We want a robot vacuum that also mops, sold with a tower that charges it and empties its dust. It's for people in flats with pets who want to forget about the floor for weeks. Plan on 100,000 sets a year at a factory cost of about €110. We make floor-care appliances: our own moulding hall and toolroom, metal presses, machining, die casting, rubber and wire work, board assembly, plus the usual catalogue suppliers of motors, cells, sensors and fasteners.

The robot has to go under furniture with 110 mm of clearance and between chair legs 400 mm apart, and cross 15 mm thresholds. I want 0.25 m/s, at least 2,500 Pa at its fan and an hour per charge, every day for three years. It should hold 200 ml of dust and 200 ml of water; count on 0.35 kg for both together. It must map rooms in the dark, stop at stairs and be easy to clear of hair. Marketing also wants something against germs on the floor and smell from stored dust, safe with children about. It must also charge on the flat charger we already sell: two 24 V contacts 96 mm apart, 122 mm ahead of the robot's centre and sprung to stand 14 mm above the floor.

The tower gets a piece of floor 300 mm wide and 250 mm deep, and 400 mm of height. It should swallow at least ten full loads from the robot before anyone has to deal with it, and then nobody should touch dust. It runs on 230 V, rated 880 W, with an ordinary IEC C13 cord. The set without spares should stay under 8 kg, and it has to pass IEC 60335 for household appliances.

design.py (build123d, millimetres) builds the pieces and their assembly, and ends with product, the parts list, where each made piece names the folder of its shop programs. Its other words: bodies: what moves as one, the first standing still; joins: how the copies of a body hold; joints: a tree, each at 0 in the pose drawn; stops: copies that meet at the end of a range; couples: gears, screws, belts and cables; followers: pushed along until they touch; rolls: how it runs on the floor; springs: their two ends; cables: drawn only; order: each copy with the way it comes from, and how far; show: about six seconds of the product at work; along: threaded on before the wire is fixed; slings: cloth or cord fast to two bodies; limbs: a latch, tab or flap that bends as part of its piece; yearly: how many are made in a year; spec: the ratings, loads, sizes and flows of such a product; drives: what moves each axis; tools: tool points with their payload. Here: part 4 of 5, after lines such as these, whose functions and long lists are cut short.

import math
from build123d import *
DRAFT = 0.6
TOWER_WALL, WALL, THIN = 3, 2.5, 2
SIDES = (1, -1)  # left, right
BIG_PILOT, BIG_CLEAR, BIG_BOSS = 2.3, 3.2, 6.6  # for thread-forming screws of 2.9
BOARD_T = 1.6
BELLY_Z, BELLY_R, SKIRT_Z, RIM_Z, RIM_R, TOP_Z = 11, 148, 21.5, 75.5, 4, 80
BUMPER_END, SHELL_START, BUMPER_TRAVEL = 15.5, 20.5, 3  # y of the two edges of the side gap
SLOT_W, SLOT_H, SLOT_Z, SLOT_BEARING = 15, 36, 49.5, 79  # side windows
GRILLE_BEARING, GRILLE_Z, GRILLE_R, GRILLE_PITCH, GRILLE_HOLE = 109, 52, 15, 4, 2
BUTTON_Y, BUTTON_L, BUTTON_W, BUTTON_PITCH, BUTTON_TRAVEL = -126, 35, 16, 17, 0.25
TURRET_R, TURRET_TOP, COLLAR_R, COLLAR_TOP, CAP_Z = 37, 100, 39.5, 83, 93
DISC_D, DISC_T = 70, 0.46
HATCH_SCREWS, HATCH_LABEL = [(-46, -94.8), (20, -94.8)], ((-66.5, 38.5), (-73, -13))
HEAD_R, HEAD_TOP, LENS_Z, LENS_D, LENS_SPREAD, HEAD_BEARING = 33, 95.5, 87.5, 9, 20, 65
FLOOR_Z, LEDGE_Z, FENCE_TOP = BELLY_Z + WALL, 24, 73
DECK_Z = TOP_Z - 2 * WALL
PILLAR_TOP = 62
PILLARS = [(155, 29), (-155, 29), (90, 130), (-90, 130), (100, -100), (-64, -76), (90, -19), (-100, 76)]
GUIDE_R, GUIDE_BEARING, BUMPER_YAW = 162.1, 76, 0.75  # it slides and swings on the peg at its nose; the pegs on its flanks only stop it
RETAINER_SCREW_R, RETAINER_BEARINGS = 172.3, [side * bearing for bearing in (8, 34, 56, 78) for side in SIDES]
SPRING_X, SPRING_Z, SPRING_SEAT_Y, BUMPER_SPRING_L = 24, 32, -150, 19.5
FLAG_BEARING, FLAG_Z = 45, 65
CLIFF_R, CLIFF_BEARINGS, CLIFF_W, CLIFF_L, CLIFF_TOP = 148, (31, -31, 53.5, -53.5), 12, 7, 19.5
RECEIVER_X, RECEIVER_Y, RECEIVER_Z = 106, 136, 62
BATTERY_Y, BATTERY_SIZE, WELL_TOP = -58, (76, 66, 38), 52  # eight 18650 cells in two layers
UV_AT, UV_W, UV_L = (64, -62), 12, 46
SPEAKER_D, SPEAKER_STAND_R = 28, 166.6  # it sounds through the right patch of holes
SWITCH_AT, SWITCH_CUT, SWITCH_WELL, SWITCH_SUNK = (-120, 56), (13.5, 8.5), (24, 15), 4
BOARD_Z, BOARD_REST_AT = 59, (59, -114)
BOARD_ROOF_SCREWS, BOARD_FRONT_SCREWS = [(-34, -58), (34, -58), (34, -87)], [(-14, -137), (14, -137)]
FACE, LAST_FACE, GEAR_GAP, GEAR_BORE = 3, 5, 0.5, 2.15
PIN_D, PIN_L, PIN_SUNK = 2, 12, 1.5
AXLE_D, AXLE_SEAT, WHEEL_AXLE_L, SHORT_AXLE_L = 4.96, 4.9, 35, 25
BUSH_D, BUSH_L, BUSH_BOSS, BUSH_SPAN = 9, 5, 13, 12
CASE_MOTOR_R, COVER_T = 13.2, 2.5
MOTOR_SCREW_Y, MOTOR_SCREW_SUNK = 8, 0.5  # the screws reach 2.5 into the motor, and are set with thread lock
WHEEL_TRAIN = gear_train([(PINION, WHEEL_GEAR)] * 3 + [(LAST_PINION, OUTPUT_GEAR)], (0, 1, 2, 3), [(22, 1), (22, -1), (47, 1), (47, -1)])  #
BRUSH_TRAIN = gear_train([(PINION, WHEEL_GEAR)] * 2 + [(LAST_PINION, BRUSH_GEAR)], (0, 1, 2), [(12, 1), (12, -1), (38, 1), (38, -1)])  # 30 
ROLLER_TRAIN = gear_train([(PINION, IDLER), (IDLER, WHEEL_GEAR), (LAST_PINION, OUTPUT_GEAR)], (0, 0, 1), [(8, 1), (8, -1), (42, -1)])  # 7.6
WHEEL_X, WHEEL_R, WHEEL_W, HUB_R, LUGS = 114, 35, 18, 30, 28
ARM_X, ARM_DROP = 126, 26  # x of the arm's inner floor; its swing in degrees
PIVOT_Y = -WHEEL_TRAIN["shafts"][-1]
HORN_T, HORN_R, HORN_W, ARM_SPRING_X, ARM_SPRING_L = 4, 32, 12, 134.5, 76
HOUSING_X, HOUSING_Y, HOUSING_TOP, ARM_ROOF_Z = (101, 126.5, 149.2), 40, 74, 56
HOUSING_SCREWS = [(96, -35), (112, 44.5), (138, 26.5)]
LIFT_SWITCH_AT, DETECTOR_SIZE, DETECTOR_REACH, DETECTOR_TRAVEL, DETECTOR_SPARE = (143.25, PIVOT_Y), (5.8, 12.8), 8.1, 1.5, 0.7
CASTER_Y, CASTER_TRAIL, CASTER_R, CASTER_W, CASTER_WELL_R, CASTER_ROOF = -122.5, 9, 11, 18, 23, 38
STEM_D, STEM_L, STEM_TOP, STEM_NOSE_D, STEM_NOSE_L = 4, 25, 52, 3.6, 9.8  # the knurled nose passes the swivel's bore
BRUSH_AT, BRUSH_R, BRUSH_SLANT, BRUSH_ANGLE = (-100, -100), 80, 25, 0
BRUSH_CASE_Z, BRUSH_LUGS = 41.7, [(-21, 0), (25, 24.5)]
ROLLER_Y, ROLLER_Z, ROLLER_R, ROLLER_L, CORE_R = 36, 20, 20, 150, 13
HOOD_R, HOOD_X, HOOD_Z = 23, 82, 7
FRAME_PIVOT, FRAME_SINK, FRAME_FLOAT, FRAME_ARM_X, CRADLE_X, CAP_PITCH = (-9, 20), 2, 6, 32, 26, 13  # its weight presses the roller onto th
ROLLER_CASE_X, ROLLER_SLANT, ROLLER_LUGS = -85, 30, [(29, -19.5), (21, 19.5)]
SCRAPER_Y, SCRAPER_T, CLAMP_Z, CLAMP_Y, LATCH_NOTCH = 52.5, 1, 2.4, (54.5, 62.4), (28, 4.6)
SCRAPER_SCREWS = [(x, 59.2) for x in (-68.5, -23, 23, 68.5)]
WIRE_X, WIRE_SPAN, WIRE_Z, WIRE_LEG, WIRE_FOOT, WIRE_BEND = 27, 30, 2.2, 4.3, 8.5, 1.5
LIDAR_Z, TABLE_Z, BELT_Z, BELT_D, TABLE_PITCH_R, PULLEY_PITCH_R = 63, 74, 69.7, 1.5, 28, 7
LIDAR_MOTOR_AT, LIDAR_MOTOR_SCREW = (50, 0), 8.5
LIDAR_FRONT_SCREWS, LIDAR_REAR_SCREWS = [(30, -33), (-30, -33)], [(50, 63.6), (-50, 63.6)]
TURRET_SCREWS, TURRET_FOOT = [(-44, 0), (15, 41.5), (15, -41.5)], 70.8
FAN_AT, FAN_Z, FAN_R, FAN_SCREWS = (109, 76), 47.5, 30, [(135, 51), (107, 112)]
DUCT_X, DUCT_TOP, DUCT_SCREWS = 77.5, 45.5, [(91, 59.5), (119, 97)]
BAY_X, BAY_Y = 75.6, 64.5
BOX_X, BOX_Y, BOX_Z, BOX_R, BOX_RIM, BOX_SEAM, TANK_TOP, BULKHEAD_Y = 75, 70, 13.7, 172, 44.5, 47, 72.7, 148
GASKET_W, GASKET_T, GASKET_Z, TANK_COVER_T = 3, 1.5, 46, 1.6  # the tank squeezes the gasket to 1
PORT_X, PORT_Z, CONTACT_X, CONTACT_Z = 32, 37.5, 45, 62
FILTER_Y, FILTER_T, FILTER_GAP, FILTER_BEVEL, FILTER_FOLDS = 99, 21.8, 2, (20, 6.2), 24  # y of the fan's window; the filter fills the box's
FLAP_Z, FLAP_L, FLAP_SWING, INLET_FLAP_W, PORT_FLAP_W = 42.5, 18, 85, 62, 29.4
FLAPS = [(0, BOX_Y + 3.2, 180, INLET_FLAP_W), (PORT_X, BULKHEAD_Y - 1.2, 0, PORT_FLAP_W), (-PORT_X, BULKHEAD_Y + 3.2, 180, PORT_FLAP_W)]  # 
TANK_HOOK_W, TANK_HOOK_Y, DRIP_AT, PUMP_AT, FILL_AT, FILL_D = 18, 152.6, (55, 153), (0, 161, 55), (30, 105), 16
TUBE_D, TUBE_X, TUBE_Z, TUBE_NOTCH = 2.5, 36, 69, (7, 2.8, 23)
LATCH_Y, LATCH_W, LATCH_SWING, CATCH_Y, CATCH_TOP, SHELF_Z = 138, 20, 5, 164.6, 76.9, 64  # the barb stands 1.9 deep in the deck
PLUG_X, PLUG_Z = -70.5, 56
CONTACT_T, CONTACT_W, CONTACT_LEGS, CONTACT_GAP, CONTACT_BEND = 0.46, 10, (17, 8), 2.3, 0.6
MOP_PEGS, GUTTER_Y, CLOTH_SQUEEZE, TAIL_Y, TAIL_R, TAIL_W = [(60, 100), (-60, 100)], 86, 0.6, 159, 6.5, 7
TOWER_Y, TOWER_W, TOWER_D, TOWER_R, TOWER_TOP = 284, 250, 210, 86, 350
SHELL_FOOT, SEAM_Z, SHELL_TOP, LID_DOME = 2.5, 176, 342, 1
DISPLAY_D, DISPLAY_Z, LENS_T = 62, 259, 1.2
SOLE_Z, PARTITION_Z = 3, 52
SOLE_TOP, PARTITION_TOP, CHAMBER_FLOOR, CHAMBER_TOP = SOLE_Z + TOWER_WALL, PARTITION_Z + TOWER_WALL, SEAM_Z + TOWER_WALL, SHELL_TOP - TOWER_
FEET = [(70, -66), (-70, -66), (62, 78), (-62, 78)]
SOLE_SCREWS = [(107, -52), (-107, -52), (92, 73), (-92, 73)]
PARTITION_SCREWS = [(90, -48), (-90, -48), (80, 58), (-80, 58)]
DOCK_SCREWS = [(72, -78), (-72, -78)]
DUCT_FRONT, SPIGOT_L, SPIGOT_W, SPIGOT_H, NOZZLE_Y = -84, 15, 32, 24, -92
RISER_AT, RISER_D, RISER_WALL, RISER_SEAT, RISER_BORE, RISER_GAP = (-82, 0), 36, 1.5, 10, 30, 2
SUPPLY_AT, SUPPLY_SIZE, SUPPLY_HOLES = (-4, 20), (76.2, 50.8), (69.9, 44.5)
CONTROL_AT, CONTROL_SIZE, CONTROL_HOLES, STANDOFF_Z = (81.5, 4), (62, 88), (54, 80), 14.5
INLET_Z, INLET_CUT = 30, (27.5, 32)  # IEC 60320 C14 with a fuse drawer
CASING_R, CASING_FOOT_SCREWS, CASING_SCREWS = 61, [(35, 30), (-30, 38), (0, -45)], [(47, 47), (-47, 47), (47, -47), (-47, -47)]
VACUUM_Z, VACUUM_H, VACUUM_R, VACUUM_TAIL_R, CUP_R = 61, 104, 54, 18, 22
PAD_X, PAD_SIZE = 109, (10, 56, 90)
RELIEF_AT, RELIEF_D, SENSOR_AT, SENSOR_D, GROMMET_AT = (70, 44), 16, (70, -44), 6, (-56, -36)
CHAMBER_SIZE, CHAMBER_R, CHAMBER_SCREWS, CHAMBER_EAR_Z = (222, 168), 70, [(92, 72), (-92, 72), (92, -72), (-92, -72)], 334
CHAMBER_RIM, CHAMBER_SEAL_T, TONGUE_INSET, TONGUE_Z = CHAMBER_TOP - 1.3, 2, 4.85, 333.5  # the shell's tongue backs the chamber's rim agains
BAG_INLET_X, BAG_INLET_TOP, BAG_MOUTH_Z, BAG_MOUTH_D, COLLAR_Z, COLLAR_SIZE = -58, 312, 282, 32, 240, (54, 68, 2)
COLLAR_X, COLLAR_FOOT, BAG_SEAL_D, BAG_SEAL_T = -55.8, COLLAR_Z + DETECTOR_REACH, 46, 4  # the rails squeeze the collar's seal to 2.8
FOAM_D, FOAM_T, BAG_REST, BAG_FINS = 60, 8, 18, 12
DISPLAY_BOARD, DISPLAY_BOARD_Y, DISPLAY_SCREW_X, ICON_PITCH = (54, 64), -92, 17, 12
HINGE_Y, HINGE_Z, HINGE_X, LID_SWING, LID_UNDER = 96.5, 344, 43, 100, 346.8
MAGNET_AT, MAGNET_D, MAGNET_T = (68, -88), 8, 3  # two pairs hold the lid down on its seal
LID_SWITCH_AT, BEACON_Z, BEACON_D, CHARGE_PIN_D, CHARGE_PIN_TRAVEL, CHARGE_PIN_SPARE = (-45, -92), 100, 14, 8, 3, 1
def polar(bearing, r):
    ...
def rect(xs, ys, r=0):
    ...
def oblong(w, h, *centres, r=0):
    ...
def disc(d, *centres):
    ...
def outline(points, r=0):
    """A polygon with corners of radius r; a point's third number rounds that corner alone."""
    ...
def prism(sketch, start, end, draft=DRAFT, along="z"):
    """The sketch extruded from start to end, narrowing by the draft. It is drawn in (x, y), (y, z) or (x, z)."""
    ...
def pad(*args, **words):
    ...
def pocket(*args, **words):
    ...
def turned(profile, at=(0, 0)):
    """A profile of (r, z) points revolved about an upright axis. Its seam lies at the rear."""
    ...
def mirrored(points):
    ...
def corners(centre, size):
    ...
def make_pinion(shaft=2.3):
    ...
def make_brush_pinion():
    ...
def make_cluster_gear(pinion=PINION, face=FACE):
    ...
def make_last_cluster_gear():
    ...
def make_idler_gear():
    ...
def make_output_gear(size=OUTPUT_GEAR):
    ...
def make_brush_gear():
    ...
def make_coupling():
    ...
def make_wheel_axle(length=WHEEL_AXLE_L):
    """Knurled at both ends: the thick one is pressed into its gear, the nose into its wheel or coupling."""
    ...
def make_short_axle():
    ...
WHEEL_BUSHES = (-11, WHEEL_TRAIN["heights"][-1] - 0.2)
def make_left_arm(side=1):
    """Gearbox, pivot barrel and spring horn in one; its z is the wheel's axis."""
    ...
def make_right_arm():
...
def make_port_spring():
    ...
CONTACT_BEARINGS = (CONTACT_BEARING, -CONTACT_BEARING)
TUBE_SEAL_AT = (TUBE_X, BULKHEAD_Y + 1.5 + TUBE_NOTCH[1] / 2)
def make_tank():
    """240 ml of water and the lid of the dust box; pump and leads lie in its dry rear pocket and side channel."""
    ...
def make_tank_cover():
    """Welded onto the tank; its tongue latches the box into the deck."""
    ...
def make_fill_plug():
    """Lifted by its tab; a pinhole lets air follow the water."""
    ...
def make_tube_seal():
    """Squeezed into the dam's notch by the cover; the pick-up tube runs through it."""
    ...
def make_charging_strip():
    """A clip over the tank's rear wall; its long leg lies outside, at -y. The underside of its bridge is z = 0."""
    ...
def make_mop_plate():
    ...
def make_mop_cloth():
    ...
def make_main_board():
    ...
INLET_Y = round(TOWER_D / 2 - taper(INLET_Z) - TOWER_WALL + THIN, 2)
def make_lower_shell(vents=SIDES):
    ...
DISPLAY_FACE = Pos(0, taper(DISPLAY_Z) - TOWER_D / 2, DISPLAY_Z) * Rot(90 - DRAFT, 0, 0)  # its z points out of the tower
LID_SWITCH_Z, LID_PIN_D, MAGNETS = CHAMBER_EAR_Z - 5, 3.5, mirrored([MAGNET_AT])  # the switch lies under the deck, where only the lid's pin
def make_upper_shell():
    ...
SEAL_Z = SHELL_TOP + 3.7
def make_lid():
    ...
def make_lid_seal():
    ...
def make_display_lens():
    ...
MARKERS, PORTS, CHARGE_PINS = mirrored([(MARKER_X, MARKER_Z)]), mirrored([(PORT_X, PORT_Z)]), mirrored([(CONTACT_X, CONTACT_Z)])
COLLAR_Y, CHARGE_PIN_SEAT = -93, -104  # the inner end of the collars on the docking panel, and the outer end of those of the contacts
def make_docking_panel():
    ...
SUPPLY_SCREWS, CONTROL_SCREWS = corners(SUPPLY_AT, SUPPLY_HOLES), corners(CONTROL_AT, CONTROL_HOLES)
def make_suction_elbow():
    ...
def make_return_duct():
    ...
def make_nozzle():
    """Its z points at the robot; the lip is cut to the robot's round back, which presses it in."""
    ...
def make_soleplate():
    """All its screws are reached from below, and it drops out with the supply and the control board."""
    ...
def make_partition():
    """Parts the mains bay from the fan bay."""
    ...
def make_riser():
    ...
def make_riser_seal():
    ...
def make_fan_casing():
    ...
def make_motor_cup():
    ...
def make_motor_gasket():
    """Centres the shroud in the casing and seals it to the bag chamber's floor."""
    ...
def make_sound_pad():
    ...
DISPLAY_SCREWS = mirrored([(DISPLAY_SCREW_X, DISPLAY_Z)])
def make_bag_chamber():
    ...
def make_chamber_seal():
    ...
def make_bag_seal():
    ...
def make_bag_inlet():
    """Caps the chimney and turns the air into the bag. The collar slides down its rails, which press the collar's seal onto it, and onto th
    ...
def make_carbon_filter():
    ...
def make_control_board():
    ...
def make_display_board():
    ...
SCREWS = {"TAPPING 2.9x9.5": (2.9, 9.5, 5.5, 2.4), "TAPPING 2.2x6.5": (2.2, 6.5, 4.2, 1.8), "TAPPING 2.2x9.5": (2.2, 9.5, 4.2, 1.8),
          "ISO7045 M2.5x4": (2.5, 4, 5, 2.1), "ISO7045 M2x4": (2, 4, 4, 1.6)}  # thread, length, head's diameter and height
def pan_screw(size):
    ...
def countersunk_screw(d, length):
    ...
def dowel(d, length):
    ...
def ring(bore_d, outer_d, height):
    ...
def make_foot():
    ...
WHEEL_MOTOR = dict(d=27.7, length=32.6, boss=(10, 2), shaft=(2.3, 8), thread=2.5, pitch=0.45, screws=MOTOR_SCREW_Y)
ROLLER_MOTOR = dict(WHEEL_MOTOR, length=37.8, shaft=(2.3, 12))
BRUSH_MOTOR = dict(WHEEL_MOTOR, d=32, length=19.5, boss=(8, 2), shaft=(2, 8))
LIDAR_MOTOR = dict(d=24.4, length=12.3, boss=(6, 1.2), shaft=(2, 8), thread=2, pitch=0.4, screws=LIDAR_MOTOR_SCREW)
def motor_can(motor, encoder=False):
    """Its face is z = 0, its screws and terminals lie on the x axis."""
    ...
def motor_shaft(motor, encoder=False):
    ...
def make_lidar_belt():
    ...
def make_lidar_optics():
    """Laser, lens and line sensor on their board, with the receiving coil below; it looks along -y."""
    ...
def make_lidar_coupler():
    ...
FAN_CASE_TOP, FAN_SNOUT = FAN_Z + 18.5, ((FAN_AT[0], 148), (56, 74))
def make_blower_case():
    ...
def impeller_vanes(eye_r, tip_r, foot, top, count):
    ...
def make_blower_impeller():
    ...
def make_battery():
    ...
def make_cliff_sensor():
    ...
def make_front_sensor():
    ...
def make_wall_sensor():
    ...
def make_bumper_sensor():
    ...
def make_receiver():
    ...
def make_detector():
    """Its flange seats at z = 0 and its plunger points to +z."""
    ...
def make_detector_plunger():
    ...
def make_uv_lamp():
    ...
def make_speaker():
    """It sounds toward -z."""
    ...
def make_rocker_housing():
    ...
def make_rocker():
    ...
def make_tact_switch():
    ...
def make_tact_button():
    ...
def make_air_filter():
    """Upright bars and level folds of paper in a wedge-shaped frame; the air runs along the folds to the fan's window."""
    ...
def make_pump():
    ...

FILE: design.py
def make_drip_nozzle():
    floor = BOX_SEAM + THIN
    with BuildPart() as nozzle:
        add(turned([(0.4, 17), (1.3, 17), (1.3, BOX_SEAM - 2.5), (2, BOX_SEAM - 0.1), (1.65, BOX_SEAM - 0.1), (1.65, floor), (2.5, floor), (2.5, floor + 1), (0.8, floor + 1),
                    (0.8, floor + 4), (1, floor + 4), (0.7, floor + 6), (0.4, floor + 6)]))
    return nozzle.part


PAD_X_AT, PLUG_LEVELS = PLUG_X - 0.9, [PLUG_Z + 3 + 3.5 * k for k in range(4)]


def make_box_pads():
    """Four gold pads for charging and the pump, on a block that slides into the tank's front wall."""
    with BuildPart() as block:
        pad(oblong(2.2, 3, (PAD_X_AT, BOX_Y + 1)) + oblong(3.6, 0.7, (PAD_X_AT, BOX_Y - 0.35)) + rect((PAD_X_AT - 1.1, PAD_X_AT + 1.25), (BOX_Y + 2.3, BOX_Y + 3.6)), PLUG_Z, TANK_TOP - 0.1, 0)
    return block.part


def make_box_plug():
    with BuildPart() as block:
        pad(oblong(3.9, 3.2, (PLUG_X, BAY_Y + 1.3)) + oblong(7, 2.5, (PLUG_X, BAY_Y - 1.1)) + oblong(7, 1, (PLUG_X, BAY_Y + 3.1)), PLUG_Z, DECK_Z - 0.2, 0)
        pad(disc(1.5, *[(PAD_X_AT, z) for z in PLUG_LEVELS]), BAY_Y + 3, BOX_Y - 0.7, 0, "y")
    return block.part

# ================================================================ bought units of the tower
def make_vacuum_stator():
    """Frame, field and fan shroud; the air enters at the top and leaves through the frame's windows."""
    top, waist = VACUUM_Z + VACUUM_H, VACUUM_Z + 67
    with BuildPart() as stator:
        add(turned([(4.02, VACUUM_Z + 2), (0, VACUUM_Z + 2), (0, VACUUM_Z), (VACUUM_TAIL_R, VACUUM_Z), (VACUUM_TAIL_R, VACUUM_Z + 11), (30, VACUUM_Z + 16), (34, VACUUM_Z + 36), (36, VACUUM_Z + 36), (36, waist),
                    (VACUUM_R, waist + 3), (VACUUM_R, top - 2), (VACUUM_R - 2, top), (19, top), (19, top - 1), (VACUUM_R - 1, top - 3), (VACUUM_R - 1, waist + 4), (28, waist + 2),
                    (28, VACUUM_Z + 18), (4.02, VACUUM_Z + 12)]))
        pocket(oblong(24, 14, (0, VACUUM_Z + 27), r=3), -40, 40, 0, "x")
        pad(oblong(10, 16, (0, 34), (0, -34)), VACUUM_Z + 20, VACUUM_Z + 30, 0)  # brush holders with the terminals
    return stator.part


def make_vacuum_rotor():
    top = VACUUM_Z + VACUUM_H
    with BuildPart() as rotor:
        add(turned([(0, VACUUM_Z + 2.1), (4, VACUUM_Z + 2.1), (4, VACUUM_Z + 18), (12, VACUUM_Z + 18), (12, VACUUM_Z + 32), (19, VACUUM_Z + 36), (19, VACUUM_Z + 66), (4, VACUUM_Z + 70),
                    (4, top - 14), (46, top - 14), (46, top - 13), (6, top - 13), (6, top - 7), (0, top - 7)]))
        add(impeller_vanes(18, 46, top - 13.5, top - 4, 9))
    return rotor.part


def make_power_supply():
    length, width = SUPPLY_SIZE
    with BuildPart() as supply:
        pad(oblong(length, width) - disc(BIG_CLEAR, *corners((0, 0), SUPPLY_HOLES)), 0, BOARD_T, 0)
        pad(oblong(15, 28, (8, 2)) + oblong(21, 15, (8, 2)), BOARD_T, 25, 0)  # transformer
        pad(disc(13, (-12, 10)), BOARD_T, 23, 0)
        pad(disc(8.4, (24, 8.6), (24, -8.6)) + oblong(10, 12, (-20.5, -10)), BOARD_T, 18, 0)
        pad(oblong(6, 12, *mirrored([(length / 2 - 3.5, 0)])), BOARD_T, 10, 0)  # mains plug at -x, output at +x
    return supply.part


def make_mains_inlet():
    """The cord plugs in from +z."""
    with BuildPart() as inlet:
        pad(oblong(31, 36, r=2), 0, 3, 0)
        pad(oblong(INLET_CUT[0] - 0.4, INLET_CUT[1] - 0.4, r=2.3), 0, -24, 0)
        pocket(outline([(-12.3, -3.3), (12.3, -3.3), (12.3, 8.3), (7.3, 13.3), (-7.3, 13.3), (-12.3, 8.3)]), 3, -13.5, 0)
        pad(oblong(2, 4, (-7, 3), (7, 3), (0, 7)), -14, 1.5, 0)
        pad(oblong(0.8, 6.3, (-7, 3), (7, 3), (0, 7)), -24, -32, 0)
        for side in SIDES:
            pad(outline([(side * 13.2, -THIN - 0.1), (side * 14.5, -THIN - 0.1), (side * 13.2, -THIN - 7)]), 4, -4, 0, "y")
        pocket(oblong(24, 8, (0, -10.2)) - oblong(23, 7, (0, -10.2)), 3, 1.5, 0)  # fuse drawer
    return inlet.part


def floor_unit(neck_d, body_d, height):
    """A unit that snaps into the bag chamber's floor from below; its flange is z = 0."""
    r = neck_d / 2 - 0.05
    add(turned([(0, -height), (body_d / 2, -height), (body_d / 2, 0), (r, 0), (r, TOWER_WALL + 0.05), (r + 0.45, TOWER_WALL + 0.05), (r - 0.4, TOWER_WALL + 3), (0, TOWER_WALL + 3)]))
    pocket(disc(neck_d - 3), TOWER_WALL + 3, -2, 0)


def make_relief_valve():
    with BuildPart() as valve:
        floor_unit(RELIEF_D, RELIEF_D + 6, 24)
        pocket(disc(RELIEF_D - 3), -24, -5, 0)
    return valve.part


def make_vacuum_switch():
    with BuildPart() as switch:
        floor_unit(SENSOR_D, 22, 12)
        pad(oblong(0.5, 2.8, *mirrored([(4, 0)])), -12, -18, 0)
    return switch.part


def make_grommet():
    with BuildPart() as grommet:
        add(turned([(1.5, -1.5), (4, -1.5), (4, 0), (2.5, 0), (2.5, 1.5), (4, 1.5), (4, 3), (1.5, 3)]))
    return grommet.part


def make_beacon():
    with BuildPart() as beacon:
        add(turned([(0, -4), (BEACON_D / 2 + 1.5, -4), (BEACON_D / 2 + 1.5, 0), (BEACON_D / 2, 0), (BEACON_D / 2, 6), (BEACON_D / 2 - 2, 8.5), (0, 8.5)]))
    return beacon.part


CHARGE_PIN_L = round(TOWER_Y + COLLAR_Y - math.sqrt((BOX_R + 2.6) ** 2 - CONTACT_X ** 2) + 2, 1)  # from the collar to the pin's tip


def make_charge_pin_barrel():
    r, flange = CHARGE_PIN_D / 2, COLLAR_Y - CHARGE_PIN_SEAT
    with BuildPart() as barrel:
        add(turned([(0, -6), (1, -6), (1, -2), (r - 0.5, -2), (r, -1), (r, flange), (r + 1.2, flange), (r + 1.2, flange + 1), (r, flange + 1), (r, 15.5), (r - 0.5, 16), (2.03, 16), (2.03, 3 - CHARGE_PIN_SPARE), (0, 3 - CHARGE_PIN_SPARE)]))
    return barrel.part


def make_charge_pin():
    with BuildPart() as pin:
        pad(disc(4), 3.1, CHARGE_PIN_L, 0)
        fillet(pin.edges().group_by(Axis.Z)[-1], 1.9)
    return pin.part


def make_dust_bag():
    width, height, thick = COLLAR_SIZE
    face, foot, top = COLLAR_X, CHAMBER_FLOOR + BAG_REST, TONGUE_Z

    def sack(inset):
        plan = rect((face + 7 + inset, CHAMBER_SIZE[0] / 2 - 6 - inset), (6 + inset - CHAMBER_SIZE[1] / 2, CHAMBER_SIZE[1] / 2 - 6 - inset), CHAMBER_R - 6 - inset)
        solid = prism(plan, foot + inset, top - inset, 0)
        return solid.fillet(14 - inset, solid.edges().group_by(Axis.Z)[0] + solid.edges().group_by(Axis.Z)[-1])
    with BuildPart() as bag:
        add(sack(0))
        pad(rect((-width / 2, width / 2), (COLLAR_FOOT, COLLAR_FOOT + height), 3), face, face + thick, 0, "x")
        pad(disc(BAG_MOUTH_D + 2, (0, BAG_MOUTH_Z)), face, face + 7.2, 0, "x")
        add(sack(0.5), mode=Mode.SUBTRACT)
        pocket(disc(BAG_MOUTH_D, (0, BAG_MOUTH_Z)), face, face + 9, 0, "x")
    return bag.part


# ================================================================ where the pieces stand
UPSIDE_DOWN, ALONG_X, TO_FRONT, TO_REAR, QUARTER = Rot(180, 0, 0), Rot(0, 90, 0), Rot(90, 0, 0), Rot(0, 0, 180) * Rot(90, 0, 0), Rot(0, 0, 90)
ARMS = [Plane((side * ARM_X, PIVOT_Y, WHEEL_R), (0, 1, 0), (side, 0, 0)).location for side in SIDES]
GEARBOXES = {"left wheel": (ARMS[0], WHEEL_TRAIN), "right wheel": (ARMS[1], WHEEL_TRAIN), "side brush": (BRUSH_CASE, BRUSH_TRAIN), "roller": (ROLLER_CASE, ROLLER_TRAIN)}
MOTOR_SEAT, PINION_SEAT = Pos(0, 0, -THIN) * QUARTER, Pos(0, 0, GEAR_GAP / 2)
BRUSH = Pos(*BRUSH_AT) * Rot(0, 0, BRUSH_ANGLE)
ROLLER = Plane((0, ROLLER_Y, ROLLER_Z), (0, 1, 0), (1, 0, 0)).location
PLUG_AT, IDLE_END = ROLLER_L / 2 - PLUG_SUNK - PLUG_T / 2, HOOD_X - THIN - 0.2
HEAD, LIDAR_MOTOR_SEAT = Rot(0, 0, HEAD_BEARING), Pos(*LIDAR_MOTOR_AT, LIDAR_Z) * QUARTER
CASTER = Pos(0, CASTER_Y) * Rot(0, 0, 180)
CASTER_AXLE, TAIL_AXLE = CASTER * Pos(0, CASTER_TRAIL, CASTER_R) * ALONG_X, Pos(0, TAIL_Y, TAIL_R) * ALONG_X
FLAP_SEATS = [Pos(x, y, FLAP_Z) * Rot(0, 0, turn) for x, y, turn, _ in FLAPS]
FLAP_SPRINGS = [FLAP_SPRING, PORT_SPRING, FLAP_SPRING]
COIL_SEATS = [place * Pos(0.05 + (coil_length(spring) - width) / 2, 0) for place, spring, (*_, width) in zip(FLAP_SEATS, FLAP_SPRINGS, FLAPS)]
LIFT_SWITCHES = [Pos(*spot, ARM_ROOF_Z + THIN) * UPSIDE_DOWN for spot in mirrored([LIFT_SWITCH_AT])]
FLOOR_PAD_Z = BELLY_Z + 0.8 - CONTACT_T
POWER_SWITCH = Pos(*SWITCH_AT, BELLY_Z + SWITCH_SUNK) * UPSIDE_DOWN
SPEAKER = Rot(0, 0, -GRILLE_BEARING) * Pos(0, -SPEAKER_STAND_R, LEDGE_Z) * Rot(-90 - DRAFT, 0, 0) * Pos(0, LEDGE_Z - GRILLE_Z, -1.12)
PUMP = Pos(*PUMP_AT) * ALONG_X
TOWER = Pos(0, TOWER_Y)
SUPPLY, INLET, DISPLAY_SEAT = TOWER * Pos(*SUPPLY_AT, STANDOFF_Z), TOWER * Pos(0, INLET_Y, INLET_Z) * TO_REAR, TOWER * Pos(0, DISPLAY_BOARD_Y, DISPLAY_Z) * TO_FRONT
LID_SWITCH, BAG_SWITCH = TOWER * Pos(*LID_SWITCH_AT, LID_SWITCH_Z) * QUARTER, TOWER * Pos(COLLAR_X + COLLAR_SIZE[2] / 2, 0, COLLAR_Z)
VACUUM_SWITCH = TOWER * Pos(*SENSOR_AT, SEAM_Z)
CHARGE_SEATS = [TOWER * Pos(x, COLLAR_Y, z) * TO_FRONT for x, z in CHARGE_PINS]


def gear_seat(box, stage):
    """Where a gearbox's gear lies; stage 1 meshes with the motor's pinion."""
    frame, train = GEARBOXES[box]
    return frame * Pos(train["shafts"][stage], 0, train["heights"][stage - 1 if stage > 0 else stage])


def on_axle(box, z):
    frame, train = GEARBOXES[box]
    return frame * Pos(train["shafts"][-1], 0, z)


def from_above(spots, z, frame=Pos()):
    return [frame * Pos(x, y, z) for x, y in spots]


def from_below(spots, z, frame=Pos()):
    return [frame * Pos(x, y, z) * UPSIDE_DOWN for x, y in spots]


if __name__ == "__main__":
    screw, small_screw, long_screw, motor_screw, lidar_screw = (pan_screw(size) for size in SCREWS)
    flat_screw, magnet = countersunk_screw(2.2, 8), dowel(MAGNET_D, MAGNET_T)
    pin, bush = dowel(PIN_D, PIN_L), ring(AXLE_D + 0.06, BUSH_D, BUSH_L)
    wheels, boxes = ["left wheel", "right wheel"], list(GEARBOXES)
    bushes = dict(zip(boxes, (WHEEL_BUSHES, WHEEL_BUSHES, BRUSH_BUSHES, ROLLER_BUSHES)))
    cluster_gear, last_cluster_gear, output_gear, pinion = make_cluster_gear(), make_last_cluster_gear(), make_output_gear(), make_pinion()
    short_axle, coupling, detector, plunger, port_flap = make_short_axle(), make_coupling(), make_detector(), make_detector_plunger(), make_port_flap()
    assembly = Compound(children=[
        Pos() * make_chassis(),  # Chassis
        Pos() * make_deck(),  # Deck
        Pos() * make_top_panel(),  # Top panel
        Pos() * make_button_cap(),  # Button cap
        Pos() * make_battery_hatch(),  # Battery hatch
        Pos() * make_left_hatch(),  # Left hatch
        Pos() * make_right_hatch(),  # Right hatch
        *[place * make_floor_pad() for place in from_above(FLOOR_PADS, FLOOR_PAD_Z)],  # Floor pad
        Pos(0, BATTERY_Y, BELLY_Z + THIN) * make_battery(),  # Battery
        Pos(0, BATTERY_Y - 6, WELL_TOP) * UPSIDE_DOWN * make_battery_pad(),  # Battery pad
        Pos(0, 0, BOARD_Z) * make_main_board(),  # Main board
        *[place * make_tact_switch() for place in from_above(BUTTON_SPOTS, BOARD_Z + BOARD_T)],  # Button switch
        *[place * make_tact_button() for place in from_above(BUTTON_SPOTS, BOARD_Z + BOARD_T)],  # Switch button
        POWER_SWITCH * make_rocker_housing(),  # Power switch
        POWER_SWITCH * make_rocker(),  # Rocker
        SPEAKER * make_speaker(),  # Speaker
        Pos(*UV_AT) * make_uv_lamp(),  # UV lamp
        *[Rot(0, 0, bearing) * Pos(0, -CLIFF_R) * make_cliff_sensor() for bearing in CLIFF_BEARINGS],  # Cliff sensor
        Pos() * make_front_sensor(),  # Front sensor
        *[Rot(0, 0, side * SLOT_BEARING) * make_wall_sensor() for side in SIDES],  # Wall sensor
        *[Rot(0, 0, side * FLAG_BEARING) * make_bumper_sensor() for side in SIDES],  # Bumper sensor
        *[Pos(side * RECEIVER_X, RECEIVER_Y, RECEIVER_Z) * TO_REAR * make_receiver() for side in SIDES],  # Docking receiver
        Pos() * make_box_plug(),  # Box plug

        Pos() * make_bumper(),  # Bumper
        Pos() * make_bumper_retainer(),  # Bumper retainer
        Pos() * make_front_window(),  # Front window
        *[Rot(0, 0, side * SLOT_BEARING) * make_side_window() for side in SIDES],  # Side window
        *[Pos(side * SPRING_X, SPRING_SEAT_Y, SPRING_Z) * TO_FRONT * make_bumper_spring() for side in SIDES],  # Bumper spring

        ARMS[0] * make_left_arm(),  # Left arm
        ARMS[1] * make_right_arm(),  # Right arm
        *[arm * make_arm_cover() for arm in ARMS],  # Arm cover
        *[arm * MOTOR_SEAT * motor_can(WHEEL_MOTOR, encoder=True) for arm in ARMS],  # Wheel motor
        *[arm * MOTOR_SEAT * motor_shaft(WHEEL_MOTOR, encoder=True) for arm in ARMS],  # Wheel motor shaft
        *[arm * PINION_SEAT * pinion for arm in ARMS],  # Pinion
        *[gear_seat(box, stage) * cluster_gear for box in wheels for stage in (1, 2)],  # Cluster gear
        *[gear_seat(box, 3) * last_cluster_gear for box in wheels],  # Last cluster gear
        *[gear_seat(box, 4) * output_gear for box in wheels],  # Output gear
        *[gear_seat(box, 4) * Pos(0, 0, LAST_FACE - WHEEL_AXLE_L) * make_wheel_axle() for box in wheels],  # Wheel axle
        *[on_axle(box, WHEEL_X - ARM_X) * make_wheel_hub() for box in wheels],  # Wheel hub
        *[on_axle(box, WHEEL_X - ARM_X) * make_tyre() for box in wheels],  # Tyre
        Pos() * make_left_housing(),  # Left housing
        Pos() * make_right_housing(),  # Right housing
        *[Pos(side * ARM_SPRING_X, ARM_SPRING_Y, WHEEL_R + HORN_R) * TO_REAR * make_arm_spring() for side in SIDES],  # Arm spring
        *[place * detector for place in LIFT_SWITCHES],  # Detector switch
        *[place * plunger for place in LIFT_SWITCHES],  # Detector plunger

        CASTER * make_caster_fork(),  # Caster fork
        CASTER * Pos(0, 0, STEM_TOP + 0.2) * make_caster_stem(),  # Caster stem
        CASTER_AXLE * make_caster_roller(),  # Caster roller
        CASTER_AXLE * Pos(0, 0, -12) * dowel(2.5, 24),  # Caster pin

        BRUSH_CASE * make_brush_case(),  # Brush case
        BRUSH_CASE * make_brush_cover(),  # Brush cover
        BRUSH_CASE * MOTOR_SEAT * motor_can(BRUSH_MOTOR),  # Brush motor
        BRUSH_CASE * MOTOR_SEAT * motor_shaft(BRUSH_MOTOR),  # Brush motor shaft
        BRUSH_CASE * PINION_SEAT * make_brush_pinion(),  # Brush pinion
        gear_seat("side brush", 1) * cluster_gear,  # Cluster gear-5
        gear_seat("side brush", 2) * last_cluster_gear,  # Last cluster gear-3
        gear_seat("side brush", 3) * make_brush_gear(),  # Brush gear
        gear_seat("side brush", 3) * Pos(0, 0, SHORT_AXLE_L) * UPSIDE_DOWN * short_axle,  # Short axle-1
        BRUSH * Pos(0, 0, BRUSH_CASE_Z - BRUSH_BUSHES[1] - 0.2) * UPSIDE_DOWN * coupling,  # Coupling-1
        BRUSH * make_side_brush(),  # Side brush
        *[BRUSH * Rot(0, 0, turn) * make_tuft() for turn in BRUSH_ARMS],  # Tuft

        Pos() * make_roller_frame(),  # Roller frame
        *[Pos(side * CRADLE_X, FRAME_PIVOT[0], CAP_SEAT_Z) * make_pivot_cap() for side in SIDES],  # Pivot cap
        Pos() * make_bellows(),  # Bellows
        Pos() * make_mouth_plate(),  # Mouth plate
        ROLLER_CASE * make_roller_case(),  # Roller case
        ROLLER_CASE * make_roller_cover(),  # Roller cover
        ROLLER_CASE * MOTOR_SEAT * motor_can(ROLLER_MOTOR),  # Roller motor
        ROLLER_CASE * MOTOR_SEAT * motor_shaft(ROLLER_MOTOR),  # Roller motor shaft
        ROLLER_CASE * PINION_SEAT * pinion,  # Pinion-3
        gear_seat("roller", 1) * make_idler_gear(),  # Idler gear
        gear_seat("roller", 2) * last_cluster_gear,  # Last cluster gear-4
        gear_seat("roller", 3) * output_gear,  # Output gear-3
        gear_seat("roller", 3) * Pos(0, 0, LAST_FACE - SHORT_AXLE_L) * short_axle,  # Short axle-2
        ROLLER * Pos(0, 0, ROLLER_CASE_X - ROLLER_BUSHES[0] + 0.2) * coupling,  # Coupling-2
        ROLLER * make_roller_core(),  # Roller core
        *[ROLLER * Pos(0, 0, side * PLUG_AT) * UPSIDE_DOWN * make_roller_plug() for side in SIDES],  # Roller plug
        *[ROLLER * Rot(0, 0, turn) * make_roller_blade() for turn in (0, 180)],  # Roller blade
        *[ROLLER * Rot(0, 0, turn) * make_bristle_row() for turn in (0, 180)],  # Bristle row
        ROLLER * Pos(0, 0, IDLE_END) * make_bearing_cap(),  # Bearing cap
        ROLLER * Pos(0, 0, IDLE_END + THIN - 12) * dowel(5, 12),  # Roller pin
        Pos() * make_guard(),  # Guard
        *[Pos(side * WIRE_X, ROLLER_Y, WIRE_Z) * make_guard_wire() for side in SIDES],  # Guard wire
        Pos() * make_scraper(),  # Scraper
        Pos() * make_scraper_clamp(),  # Scraper clamp

        *[gear_seat(box, stage) * Pos(0, 0, -PIN_SUNK) * pin for box in boxes for stage in range(1, len(GEARBOXES[box][1]["heights"]))],  # Pin
        *[on_axle(box, z) * bush for box in boxes for z in (bushes[box][0], bushes[box][1] - BUSH_L)],  # Bush
        ROLLER * Pos(0, 0, ROLLER_L / 2 - BUSH_L) * bush,  # Bush-9

        Pos() * make_lidar_base(),  # Lidar base
        Pos(0, 0, BEARING_Z) * ring(23.9, 32, 7),  # Bearing outer ring
        Pos(0, 0, BEARING_Z) * ring(20, 23.8, 7),  # Bearing inner ring
        Pos() * make_lidar_coupler(),  # Lidar coupler
        LIDAR_MOTOR_SEAT * motor_can(LIDAR_MOTOR),  # Lidar motor
        LIDAR_MOTOR_SEAT * motor_shaft(LIDAR_MOTOR),  # Lidar motor shaft
        Pos(*LIDAR_MOTOR_AT) * make_lidar_pulley(),  # Lidar pulley
        Pos(0, 0, BELT_Z) * make_lidar_belt(),  # Lidar belt
        HEAD * make_lidar_table(),  # Lidar table
        HEAD * make_lidar_optics(),  # Lidar optics
        HEAD * make_lidar_hood(),  # Lidar hood
        Pos() * make_turret(),  # Turret
        Pos(0, 0, TURRET_TOP - DISC_T) * make_turret_disc(),  # Turret disc

        Pos() * make_fan_duct(),  # Fan duct
        Pos(DUCT_X, FILTER_Y, 30.5) * Rot(90, 0, 0) * Rot(0, -90, 0) * make_filter_seal(),  # Filter seal
        Pos(*FAN_AT, DUCT_TOP) * make_fan_seal(),  # Fan seal
        Pos() * make_blower_case(),  # Blower
        Pos(*FAN_AT) * make_blower_impeller(),  # Blower impeller

        Pos() * make_dust_box(),  # Dust box
        Pos() * make_air_filter(),  # Air filter
        Pos(BOX_X - THIN, 0, BOX_RIM) * Rot(0, DRAFT, 0) * Pos(-FILTER_GAP - 1, 0, -BOX_RIM) * Plane.YZ.location * make_filter_gasket(),  # Filter gasket
        FLAP_SEATS[0] * make_inlet_flap(),  # Inlet flap
        *[place * port_flap for place in FLAP_SEATS[1:]],  # Port flap
        *[place * make_flap_spring() for place in COIL_SEATS[::2]],  # Flap spring
        COIL_SEATS[1] * make_port_spring(),  # Port spring
        Pos() * make_box_top(),  # Box top
        Pos(0, 0, GASKET_Z) * make_box_gasket(),  # Box gasket
        Pos() * make_tank(),  # Tank
        Pos() * make_tank_cover(),  # Tank cover
        Pos(*FILL_AT, TANK_TOP + TANK_COVER_T - 1.3) * make_fill_plug(),  # Fill plug

        Pos(*TUBE_SEAL_AT, TUBE_Z) * TO_FRONT * Pos(0, 0, -1.5) * make_tube_seal(),  # Tube seal
        PUMP * make_pump(),  # Pump
        *[Pos(*spot) * make_drip_nozzle() for spot in DRIPS],  # Drip nozzle
        *[Rot(0, 0, bearing) * Pos(0, -BOX_R + THIN / 2, TANK_TOP - CONTACT_T) * make_charging_strip() for bearing in CONTACT_BEARINGS],  # Charging strip
        Pos() * make_box_pads(),  # Box pads
        Pos() * make_mop_plate(),  # Mop plate
        Pos() * make_mop_cloth(),  # Mop cloth
        TAIL_AXLE * make_tail_roller(),  # Tail roller
        TAIL_AXLE * Pos(0, 0, -PIN_L / 2) * pin,  # Hinge pin-1

        TOWER * make_soleplate(),  # Soleplate
        *[place * make_foot() for place in from_above(FEET, SOLE_Z, TOWER)],  # Foot
        TOWER * make_lower_shell(),  # Lower shell
        TOWER * make_upper_shell(),  # Upper shell
        TOWER * make_lid(),  # Lid
        TOWER * Pos(0, 0, SEAL_Z) * UPSIDE_DOWN * make_lid_seal(),  # Lid seal
        *[TOWER * Pos(side * HINGE_X - PIN_L / 2, HINGE_Y, HINGE_Z) * ALONG_X * pin for side in SIDES],  # Hinge pin
        *[place * magnet for z in (SHELL_TOP - MAGNET_T - 0.1, SHELL_TOP + 0.1) for place in from_above(MAGNETS, z, TOWER)],  # Magnet
        TOWER * DISPLAY_FACE * make_display_lens(),  # Display lens
        DISPLAY_SEAT * make_display_board(),  # Display board
        LID_SWITCH * detector,  # Detector switch-3
        LID_SWITCH * plunger,  # Detector plunger-3
        BAG_SWITCH * detector,  # Detector switch-4
        BAG_SWITCH * plunger,  # Detector plunger-4
        TOWER * make_docking_panel(),  # Docking panel
        *[TOWER * Pos(side * PORT_X, NOZZLE_Y, PORT_Z) * TO_FRONT * Rot(0, 0, 90 - 90 * side) * make_nozzle() for side in SIDES],  # Nozzle
        *[place * make_charge_pin_barrel() for place in CHARGE_SEATS],  # Charge pin barrel
        *[place * make_charge_pin() for place in CHARGE_SEATS],  # Charge pin
        TOWER * Pos(0, COLLAR_Y, BEACON_Z) * TO_FRONT * make_beacon(),  # Beacon
        TOWER * make_suction_elbow(),  # Suction elbow
        TOWER * make_return_duct(),  # Return duct
        SUPPLY * make_power_supply(),  # Power supply
        TOWER * Pos(*CONTROL_AT, STANDOFF_Z) * make_control_board(),  # Control board
        INLET * make_mains_inlet(),  # Mains inlet
        TOWER * make_partition(),  # Partition
        TOWER * Pos(*RISER_AT, PARTITION_Z + RISER_GAP) * make_riser(),  # Riser
        *[place * make_riser_seal() for place in from_above([RISER_AT], PARTITION_Z, TOWER) + from_below([RISER_AT], SEAM_Z, TOWER)],  # Riser seal
        VACUUM_SWITCH * make_vacuum_switch(),  # Vacuum switch
        TOWER * Pos(*RELIEF_AT, SEAM_Z) * make_relief_valve(),  # Relief valve
        TOWER * Pos(*GROMMET_AT, SEAM_Z) * make_grommet(),  # Grommet
        *[TOWER * Pos(side * PAD_X - PAD_SIZE[0] / 2, 0, PARTITION_TOP + PAD_SIZE[2] / 2) * QUARTER * TO_FRONT * make_sound_pad() for side in SIDES],  # Sound pad
        TOWER * make_fan_casing(),  # Fan casing
        TOWER * make_motor_cup(),  # Motor cup
        TOWER * make_vacuum_stator(),  # Vacuum motor
        TOWER * make_vacuum_rotor(),  # Vacuum rotor
        TOWER * make_motor_gasket(),  # Motor gasket
        TOWER * make_bag_chamber(),  # Bag chamber
        TOWER * make_bag_inlet(),  # Bag inlet
        TOWER * Pos(0, 0, CHAMBER_FLOOR) * make_carbon_filter(),  # Carbon filter
        TOWER * make_dust_bag(),  # Dust bag
        TOWER * Pos(COLLAR_X - BAG_SEAL_T, 0, BAG_MOUTH_Z) * ALONG_X * make_bag_seal(),  # Bag seal
        TOWER * Pos(0, 0, CHAMBER_RIM) * make_chamber_seal(),  # Chamber seal

        *[place * motor_screw for frame, _ in GEARBOXES.values() for place in from_above([(0, MOTOR_SCREW_Y), (0, -MOTOR_SCREW_Y)], -MOTOR_SCREW_SUNK, frame)],  # Motor screw
        *[place * long_screw for frame, train in GEARBOXES.values() for place in from_above(train["ears"], train["depth"] + COVER_T, frame)],  # Gearbox screw
        *[place * small_screw for place in from_above(ROLLER_LUGS, 0, ROLLER_CASE)],  # Roller case screw
        *[place * screw for place in from_above(mirrored(HOUSING_SCREWS), WHEEL_R + WALL)],  # Housing screw
        *[place * long_screw for place in from_above(BRUSH_SCREWS, BRUSH_SEAT_Z + COVER_T)],  # Brush drive screw
        *[place * small_screw for place in from_above(CAP_SCREWS, CAP_SEAT_Z + THIN)],  # Pivot screw
        *[place * small_screw for place in from_above(DUCT_SCREWS, LEDGE_Z + 1 + THIN)],  # Duct screw
        *[place * screw for place in from_above(FAN_SCREWS, FAN_Z + WALL)],  # Blower screw
        *[place * small_screw for place in from_above(BOARD_ROOF_SCREWS + BOARD_FRONT_SCREWS, BOARD_Z + BOARD_T)],  # Board screw
        *[place * lidar_screw for place in from_above(mirrored([(LIDAR_MOTOR_SCREW, 0)]), THIN, LIDAR_MOTOR_SEAT)],  # Lidar motor screw
        *[place * lidar_screw for place in from_below(OPTICS_SCREWS, TABLE_Z, HEAD)],  # Optics screw
        *[place * small_screw for place in from_below(HEAD_SCREWS, TABLE_Z, HEAD)],  # Hood screw
        *[place * small_screw for place in from_above(TURRET_SCREWS, TURRET_FOOT + THIN)],  # Turret screw
        *[place * small_screw for place in from_above(LIDAR_FRONT_SCREWS + LIDAR_REAR_SCREWS, LIDAR_Z + THIN)],  # Lidar screw
        *[place * screw for place in from_below(PILLARS, PILLAR_TOP - WALL)],  # Deck screw
        *[place * flat_screw for place in from_below([polar(bearing, RETAINER_SCREW_R) for bearing in RETAINER_BEARINGS], SKIRT_Z - 2.2)],  # Retainer screw
        *[place * flat_screw for place in from_below(HATCH_SCREWS + MOTOR_HATCH_SCREWS, BELLY_Z)],  # Hatch screw
        *[place * flat_screw for place in from_below(SCRAPER_SCREWS, CLAMP_Z)],  # Scraper screw
        *[place * screw for place in from_above(SUPPLY_SCREWS + CONTROL_SCREWS, STANDOFF_Z + BOARD_T, TOWER)],  # Base board screw
        *[place * screw for place in from_below(SOLE_SCREWS, SOLE_Z + 1, TOWER)],  # Soleplate screw
        *[place * screw for place in from_below(PARTITION_SCREWS, PARTITION_Z - WALL, TOWER)],  # Partition screw
        *[place * screw for place in from_above(DOCK_SCREWS, PARTITION_TOP + WALL, TOWER)],  # Panel screw
        *[place * screw for place in from_above(CASING_FOOT_SCREWS, PARTITION_TOP + TOWER_WALL, TOWER)],  # Casing screw
        *[place * screw for place in from_above(CASING_SCREWS, CHAMBER_FLOOR, TOWER)],  # Chamber screw
        *[TOWER * Pos(x, DISPLAY_BOARD_Y - BOARD_T, z) * TO_FRONT * small_screw for x, z in DISPLAY_SCREWS],  # Display screw
        *[place * screw for place in from_above(CHAMBER_SCREWS, CHAMBER_EAR_Z + TOWER_WALL, TOWER)],  # Shell screw
    ])


# ================================================================ the product
def copies(name, *numbers):
    """Name-n for each number; a single range stands for many."""
    return [f"{name}-{n}" for number in numbers for n in (number if isinstance(number, range) else [number])]


def every(name, count):
    return copies(name, range(1, count + 1))


def one(*names):
    return [f"{name}-1" for name in names]


def spot(place, x=0, y=0, z=0):
    return [round(v, 3) + 0 for v in (place * Pos(x, y, z)).position]


def way(place, x=0, y=0, z=1):
    return [round(v, 4) + 0 for v in (place * Pos(x, y, z)).position - place.position]


def made(material, finish, *names, **words):
    return {name: {"folder": name.lower().replace(" ", "_"), "material": material, "finish": finish, **words} for name in names}


def unit(bought, grams, finish, material="ABS", **words):
    return {"bought": bought, "grams": grams, "finish": finish, "material": material, **words}


def motor_unit(name, bought, grams, shaft_grams, motor):
    threads = [{"male": False, "d": motor["thread"], "pitch": motor["pitch"], "from": [x, 0, 0], "to": [x, 0, -3]} for x in (motor["screws"], -motor["screws"])]
    return {name: unit(bought, grams, "zinc steel", "steel", threads=threads), f"{name} shaft": unit(bought, shaft_grams, "steel", "steel")}


def hinge(name, on, place, axis=(0, 0, 1), **words):
    return {"name": name, "type": "hinge", "on": on, "moves": name, "at": spot(place), "axis": way(place, *axis), **words}


def slide(name, on, place, axis, travel, spare=0, **words):
    return {"name": name, "type": "slide", "on": on, "moves": name, "at": spot(place), "axis": way(place, *axis), "range": [-spare, travel], **words}


def put(names, direction=None, travel=40, **words):
    step = {"put": names if isinstance(names, list) else [names if names[0] == "@" or names[-1].isdigit() else f"{names}-1"], **words}
    return {**step, "from": list(direction), "travel": travel} if direction else step


def group(name, *steps):
    return {"group": name, "steps": list(steps)}


UP, DOWN, LEFT, RIGHT, FRONT, REAR = (0, 0, 1), (0, 0, -1), (1, 0, 0), (-1, 0, 0), (0, -1, 0), (0, 1, 0)
WHITE, BLACK, GREY, SMOKED = "#f4f4f6 plastic", "#141416 plastic", "#3a3b3f plastic", "#0b0b0d plastic"

# each gearbox: case, cover, motor, the gears from the motor on, and the numbers of its pins and cover screws
TRAINS = {
    "left wheel": ("Left arm-1", "Arm cover-1", "Wheel motor-1", "Wheel motor shaft-1", ["Pinion-1", *copies("Cluster gear", 1, 2), "Last cluster gear-1", "Output gear-1"], range(1, 4), range(1, 5)),
    "right wheel": ("Right arm-1", "Arm cover-2", "Wheel motor-2", "Wheel motor shaft-2", ["Pinion-2", *copies("Cluster gear", 3, 4), "Last cluster gear-2", "Output gear-2"], range(4, 7), range(5, 9)),
    "side brush": ("Brush case-1", "Brush cover-1", "Brush motor-1", "Brush motor shaft-1", ["Brush pinion-1", "Cluster gear-5", "Last cluster gear-3", "Brush gear-1"], range(7, 9), range(9, 13)),
    "roller": ("Roller case-1", "Roller cover-1", "Roller motor-1", "Roller motor shaft-1", ["Pinion-3", "Idler gear-1", "Last cluster gear-4", "Output gear-3"], range(9, 11), range(13, 16))}
CARRIERS = {"left wheel": "left arm", "right wheel": "right arm", "side brush": "robot", "roller": "roller frame"}
AXLES = dict(zip(TRAINS, every("Wheel axle", 2) + every("Short axle", 2)))

bodies = {
    "robot": one("Chassis"),
    "left wheel": one("Wheel hub", "Tyre"), "right wheel": ["Wheel hub-2", "Tyre-2"], "left arm": [], "right arm": [],
    "left lift switch": ["Detector plunger-1"], "right lift switch": ["Detector plunger-2"],
    "caster": one("Caster fork", "Caster stem", "Caster pin"), "caster roller": one("Caster roller"), "tail roller": one("Tail roller"),
    "side brush": one("Side brush", "Coupling") + every("Tuft", 3),
    "roller frame": one("Roller frame", "Bearing cap", "Roller pin", "Guard", "Scraper", "Scraper clamp") + every("Guard wire", 2) + every("Scraper screw", 4) + every("Roller case screw", 2),
    "roller": ["Roller core-1", "Coupling-2", "Bush-9"] + every("Roller plug", 2) + every("Roller blade", 2) + every("Bristle row", 2),
    "lidar": one("Lidar table", "Lidar optics", "Lidar hood", "Bearing inner ring") + every("Optics screw", 2) + every("Hood screw", 2),
    "lidar motor": one("Lidar motor shaft", "Lidar pulley"), "fan": one("Blower impeller"),
    "bumper": one("Bumper", "Bumper retainer", "Front window") + every("Side window", 2) + every("Retainer screw", len(RETAINER_BEARINGS)),
    "button": one("Button cap") + every("Switch button", 2), "rocker": one("Rocker"),
    "box": one("Dust box", "Box top", "Box gasket", "Filter gasket", "Air filter", "Tank", "Tank cover", "Fill plug", "Tube seal", "Pump", "Box pads")
    + every("Drip nozzle", 2) + every("Charging strip", 2),
    "inlet flap": one("Inlet flap"), "suction flap": ["Port flap-2"], "return flap": ["Port flap-1"],
    "tower": one("Soleplate", "Lower shell", "Upper shell", "Display lens", "Display board", "Docking panel", "Beacon", "Suction elbow", "Return duct", "Power supply",
                 "Control board", "Mains inlet", "Partition", "Riser", "Fan casing", "Motor cup", "Vacuum motor", "Motor gasket", "Bag chamber", "Bag inlet",
                 "Carbon filter", "Dust bag", "Bag seal", "Chamber seal", "Vacuum switch", "Relief valve", "Grommet") + [*copies("Detector switch", 3, 4), *copies("Magnet", 1, 2), *every("Riser seal", 2)]
    + [copy for name, count in (("Foot", 4), ("Nozzle", 2), ("Charge pin barrel", 2), ("Sound pad", 2), ("Base board screw", 8), ("Soleplate screw", 4), ("Partition screw", 4), ("Panel screw", 2),
                                ("Casing screw", 3), ("Chamber screw", 4), ("Display screw", 2), ("Shell screw", 4)) for copy in every(name, count)],
    "tower fan": one("Vacuum rotor"), "lid": one("Lid", "Lid seal") + copies("Hinge pin", 2, 3) + copies("Magnet", 3, 4), "lid switch": ["Detector plunger-3"], "bag switch": ["Detector plunger-4"],
    "left charge pin": ["Charge pin-1"], "right charge pin": ["Charge pin-2"]}
FLAP_NAMES = {"inlet flap": "Inlet flap-1", "return flap": "Port flap-1", "suction flap": "Port flap-2"}
SPRING_NAMES = ["Flap spring-1", "Port spring-1", "Flap spring-2"]

joints = [
    *[hinge(name, "robot", Pos(side * ARM_X, PIVOT_Y, WHEEL_R), RIGHT, range=[0, ARM_DROP], lifted=True) for name, side in (("left arm", 1), ("right arm", -1))],
    *[slide(name, "robot", place, UP, DETECTOR_TRAVEL, DETECTOR_SPARE) for name, place in zip(("left lift switch", "right lift switch"), LIFT_SWITCHES)],
    hinge("roller frame", "robot", Pos(0, *FRAME_PIVOT), LEFT, range=[-FRAME_SINK, FRAME_FLOAT], lifted=True, holds_by="load"),  # it rides on the floor
    hinge("caster", "robot", CASTER * Pos(0, 0, CASTER_ROOF)), hinge("caster roller", "caster", CASTER_AXLE), hinge("tail roller", "robot", TAIL_AXLE),
    hinge("lidar", "robot", Pos(0, 0, BEARING_Z)), hinge("lidar motor", "robot", LIDAR_MOTOR_SEAT), hinge("fan", "robot", Pos(*FAN_AT, FAN_CASE_TOP)),
    {"name": "bumper", "type": "turn-slide", "on": "robot", "moves": "bumper", "at": [*NOSE_PEG, LEDGE_Z], "axis": REAR, "about": UP,  # struck on a flank, it yields there alone
     "range": {"slide": [0, BUMPER_TRAVEL], "turn": [-BUMPER_YAW, BUMPER_YAW]}, "after": {"bumper.slide": FLANK_REACH}},
    slide("button", "robot", Pos(0, BUTTON_Y, TOP_Z), DOWN, BUTTON_TRAVEL, holds_by=one("Switch button", "Button switch")),  # the cap rocks onto one switch at a time
    hinge("rocker", "robot", POWER_SWITCH * Pos(0, 0, 0.75), REAR, range=[0, 22], holds_by=one("Rocker", "Power switch")),
    slide("box", "robot", Pos(0, BOX_Y, BOX_SEAM), REAR, 110, comes_out=True, after={"box latch": LATCH_SWING}),
    *[hinge(name, "box", place, RIGHT, range=[0, FLAP_SWING]) for name, place in zip(FLAP_NAMES, FLAP_SEATS)],
    {"name": "dock", "type": "slide", "on": "robot", "moves": "tower", "axis": REAR, "range": [0, 300], "loose": True},
    hinge("tower fan", "tower", TOWER * Pos(0, 0, VACUUM_Z)),
    hinge("lid", "tower", TOWER * Pos(0, HINGE_Y, HINGE_Z), RIGHT, range=[0, LID_SWING], holds_by="hand"),  # magnets hold it shut, and it leans open past its centre
    *[slide(name, "tower", place, UP, DETECTOR_TRAVEL, DETECTOR_SPARE) for name, place in (("lid switch", LID_SWITCH), ("bag switch", BAG_SWITCH))],
    *[slide(name, "tower", place, UP, CHARGE_PIN_TRAVEL, CHARGE_PIN_SPARE) for name, place in zip(("left charge pin", "right charge pin"), CHARGE_SEATS)]]
couples = [{"follows": "lidar motor", "drive": "lidar", "between": one("Lidar pulley", "Lidar table"), "belt": "Lidar belt-1"}]
joins, benches = [], {}
for k, (name, (case, cover, motor, shaft, gears, pins, screws)) in enumerate(TRAINS.items()):
    (frame, train), carrier = GEARBOXES[name], CARRIERS[name]
    pins, screws, bushes, motor_screws = copies("Pin", pins), copies("Gearbox screw", screws), copies("Bush", 2 * k + 1, 2 * k + 2), copies("Motor screw", 2 * k + 1, 2 * k + 2)
    shafts = [f"{name} motor"] + [f"{name} gear {stage}" for stage in range(1, len(gears) - 1)] + [name]
    bodies[carrier] += [case, cover, motor, *pins, *bushes, *motor_screws, *screws]
    bodies[name] += [gears[-1], AXLES[name]]
    bodies.update({shafts[0]: [shaft, gears[0]], **{body: [gear] for body, gear in zip(shafts[1:-1], gears[1:-1])}})
    joints += [hinge(body, carrier, frame * Pos(x, 0, 0)) for body, x in zip(shafts, train["shafts"])]
    couples += [{"follows": shafts[n], "drive": shafts[n + 1], "ratio": round(-driven[1] / driver[1], 5), "between": gears[n:n + 2]} for n, (driver, driven) in enumerate(train["meshes"])][::-1]
    bearer = cover if name == "side brush" else case
    joins += [[gears[0], shaft, "press"], [gears[-1], AXLES[name], "press"], *[[bush, bearer, "press"] for bush in bushes]]
    top, back = way(frame), way(frame, z=-1)
    fit_bushes = [put(bushes[0], back, 20), put(bushes[1], top, 25)]
    train_steps = [put(case), put([motor, shaft], back, 20), put(motor_screws, top, 30), put(gears[0], top, 25), put(pins, top, 25), *[put(gear, top, 25) for gear in gears[1:-1]]]
    output = group(f"{name} output", put(gears[-1]), put(AXLES[name], top if bearer == cover else back, 15))
    if bearer == cover:
        benches[name] = [output, group("brush cover", put(cover), *fit_bushes), *train_steps, put(f"@{name} output", top, 25), put("@brush cover", top, 30), put(screws, top, 20)]
    else:
        benches[name] = [output, *train_steps, *fit_bushes, put(f"@{name} output", top, 45), put(cover, top, 15), put(screws, top, 20)]

joins += [[a, b, kind] for kind, pairs in {
    "press": [*zip(every("Wheel hub", 2) + every("Coupling", 2), AXLES.values()), one("Side brush", "Coupling"), one("Caster stem", "Caster fork"), one("Caster pin", "Caster fork"),
              ("Bush-9", "Roller plug-1"), one("Roller pin", "Bearing cap"), one("Bellows", "Mouth plate"), one("Lidar pulley", "Lidar motor shaft"),
              one("Fill plug", "Tank cover"), one("Tube seal", "Tank"), one("Hinge pin", "Mop plate"), ("Hinge pin-2", "Lid-1"), ("Hinge pin-3", "Lid-1"),
              ("Nozzle-1", "Return duct-1"), ("Nozzle-2", "Suction elbow-1"),
              *[(barrel, "Docking panel-1") for barrel in every("Charge pin barrel", 2)], one("Motor cup", "Fan casing"), one("Motor cup", "Vacuum motor"),
              one("Motor gasket", "Vacuum motor"), one("Carbon filter", "Bag chamber")],
    "glue": [*[(window, "Bumper-1") for window in ["Front window-1", *every("Side window", 2)]], one("Speaker", "Chassis"), one("UV lamp", "Chassis"),
             *[(receiver, "Deck-1") for receiver in every("Docking receiver", 2)], one("Pump", "Tank"),
             one("Bearing outer ring", "Lidar base"), one("Bearing inner ring", "Lidar table"), one("Lidar coupler", "Lidar base"), one("Beacon", "Docking panel"), one("Bag inlet", "Bag chamber"),
             *zip(every("Magnet", 4), one("Upper shell", "Upper shell", "Lid", "Lid")),
             *[(row, "Roller core-1") for row in every("Roller blade", 2) + every("Bristle row", 2)],
             one("Mop cloth", "Mop plate"),  # hook and loop, so that it peels off for washing
             # these have an adhesive back
             one("Turret disc", "Turret"), one("Battery pad", "Chassis"), *[(plate, "Chassis-1") for plate in every("Floor pad", 2)], one("Display lens", "Upper shell"),
             one("Filter seal", "Fan duct"), one("Filter gasket", "Dust box"), one("Box gasket", "Box top"), one("Chamber seal", "Bag chamber"), one("Bag seal", "Dust bag"),
             one("Fan seal", "Fan duct"), one("Lid seal", "Lid"), *zip(every("Riser seal", 2), one("Suction elbow", "Bag chamber")),
             *[(foot, "Soleplate-1") for foot in every("Foot", 4)], *[(foam, "Partition-1") for foam in every("Sound pad", 2)]],
    "weld": [one("Tank cover", "Tank"), one("Box top", "Dust box"), *[(plug, "Roller core-1") for plug in every("Roller plug", 2)], one("Suction elbow", "Soleplate"), one("Return duct", "Soleplate")],  # ultrasonic
    "overmould": [*zip(every("Tyre", 2), every("Wheel hub", 2)), *[("Side brush-1", tuft) for tuft in every("Tuft", 3)]],
    "snap": [one("Top panel", "Deck"), one("Guard", "Roller frame"), one("Tank", "Dust box"), one("Mop plate", "Chassis"), one("Power switch", "Chassis"), one("Mains inlet", "Lower shell"),
             *zip(every("Detector switch", 4), one("Left housing", "Right housing", "Bag chamber", "Bag inlet")), one("Vacuum switch", "Bag chamber"), one("Relief valve", "Bag chamber"),
             one("Grommet", "Bag chamber"), *[(sensor, "Chassis-1") for sensor in every("Cliff sensor", 4)],
             *[(nozzle, "Tank-1") for nozzle in every("Drip nozzle", 2)]],
    "solder": [(switch, "Main board-1") for switch in every("Button switch", 2)],
    "rests": [one("Dust bag", "Bag inlet")]}.items() for a, b in pairs]


def wheel_module(name, number, side):
    hub, tyre = f"Wheel hub-{number}", f"Tyre-{number}"
    return [group(f"{name} and tyre", put(hub), put(tyre, (side, 0, 0), 25)), group(f"{name} module", *benches[name], put(f"@{name} and tyre", (-side, 0, 0), 30))]


def outward(bearing):
    return [round(v, 4) for v in polar(bearing, 1)] + [0]


order = [
    *wheel_module("left wheel", 1, 1), *wheel_module("right wheel", 2, -1),
    group("brush drive", *benches["side brush"], put("Coupling-1", DOWN, 15)),
    group("roller drive", *benches["roller"], put("Coupling-2", LEFT, 15)),
    group("mouth", put("Mouth plate"), put("Bellows", FRONT, 20)),
    group("roller unit", put("Roller frame"), put("@roller drive", RIGHT, 70), put(every("Roller case screw", 2), RIGHT, 25), put("@mouth", REAR, 20)),
    group("caster", put("Caster fork"), put("Caster roller", DOWN, 30), put("Caster pin", RIGHT, 40)),
    group("lidar head", put("Lidar table"), put("Lidar optics", UP, 20), put(every("Optics screw", 2), DOWN, 20), put("Lidar hood", UP, 25), put(every("Hood screw", 2), DOWN, 20)),
    group("lidar", put("Lidar base"), put(one("Bearing outer ring", "Bearing inner ring"), UP, 15), put("Lidar coupler", UP, 20), put(one("Lidar motor", "Lidar motor shaft"), DOWN, 20),
          put(every("Lidar motor screw", 2), UP, 15), put("Lidar pulley", UP, 15), put("@lidar head", UP, 20), put("Lidar belt", in_place="wound"), put("Turret", UP, 40),
          put(every("Turret screw", 3), UP, 40), put("Turret disc", UP, 10)),
    group("main board", put("Main board"), put(one("Button switch", "Switch button"), UP, 10), put(["Button switch-2", "Switch button-2"], UP, 10)),
    group("duct", put("Fan duct"), put("Filter seal", RIGHT, 10), put("Fan seal", UP, 10)),
    group("deck", put("Deck"), put(every("Docking receiver", 2), FRONT, 20)),
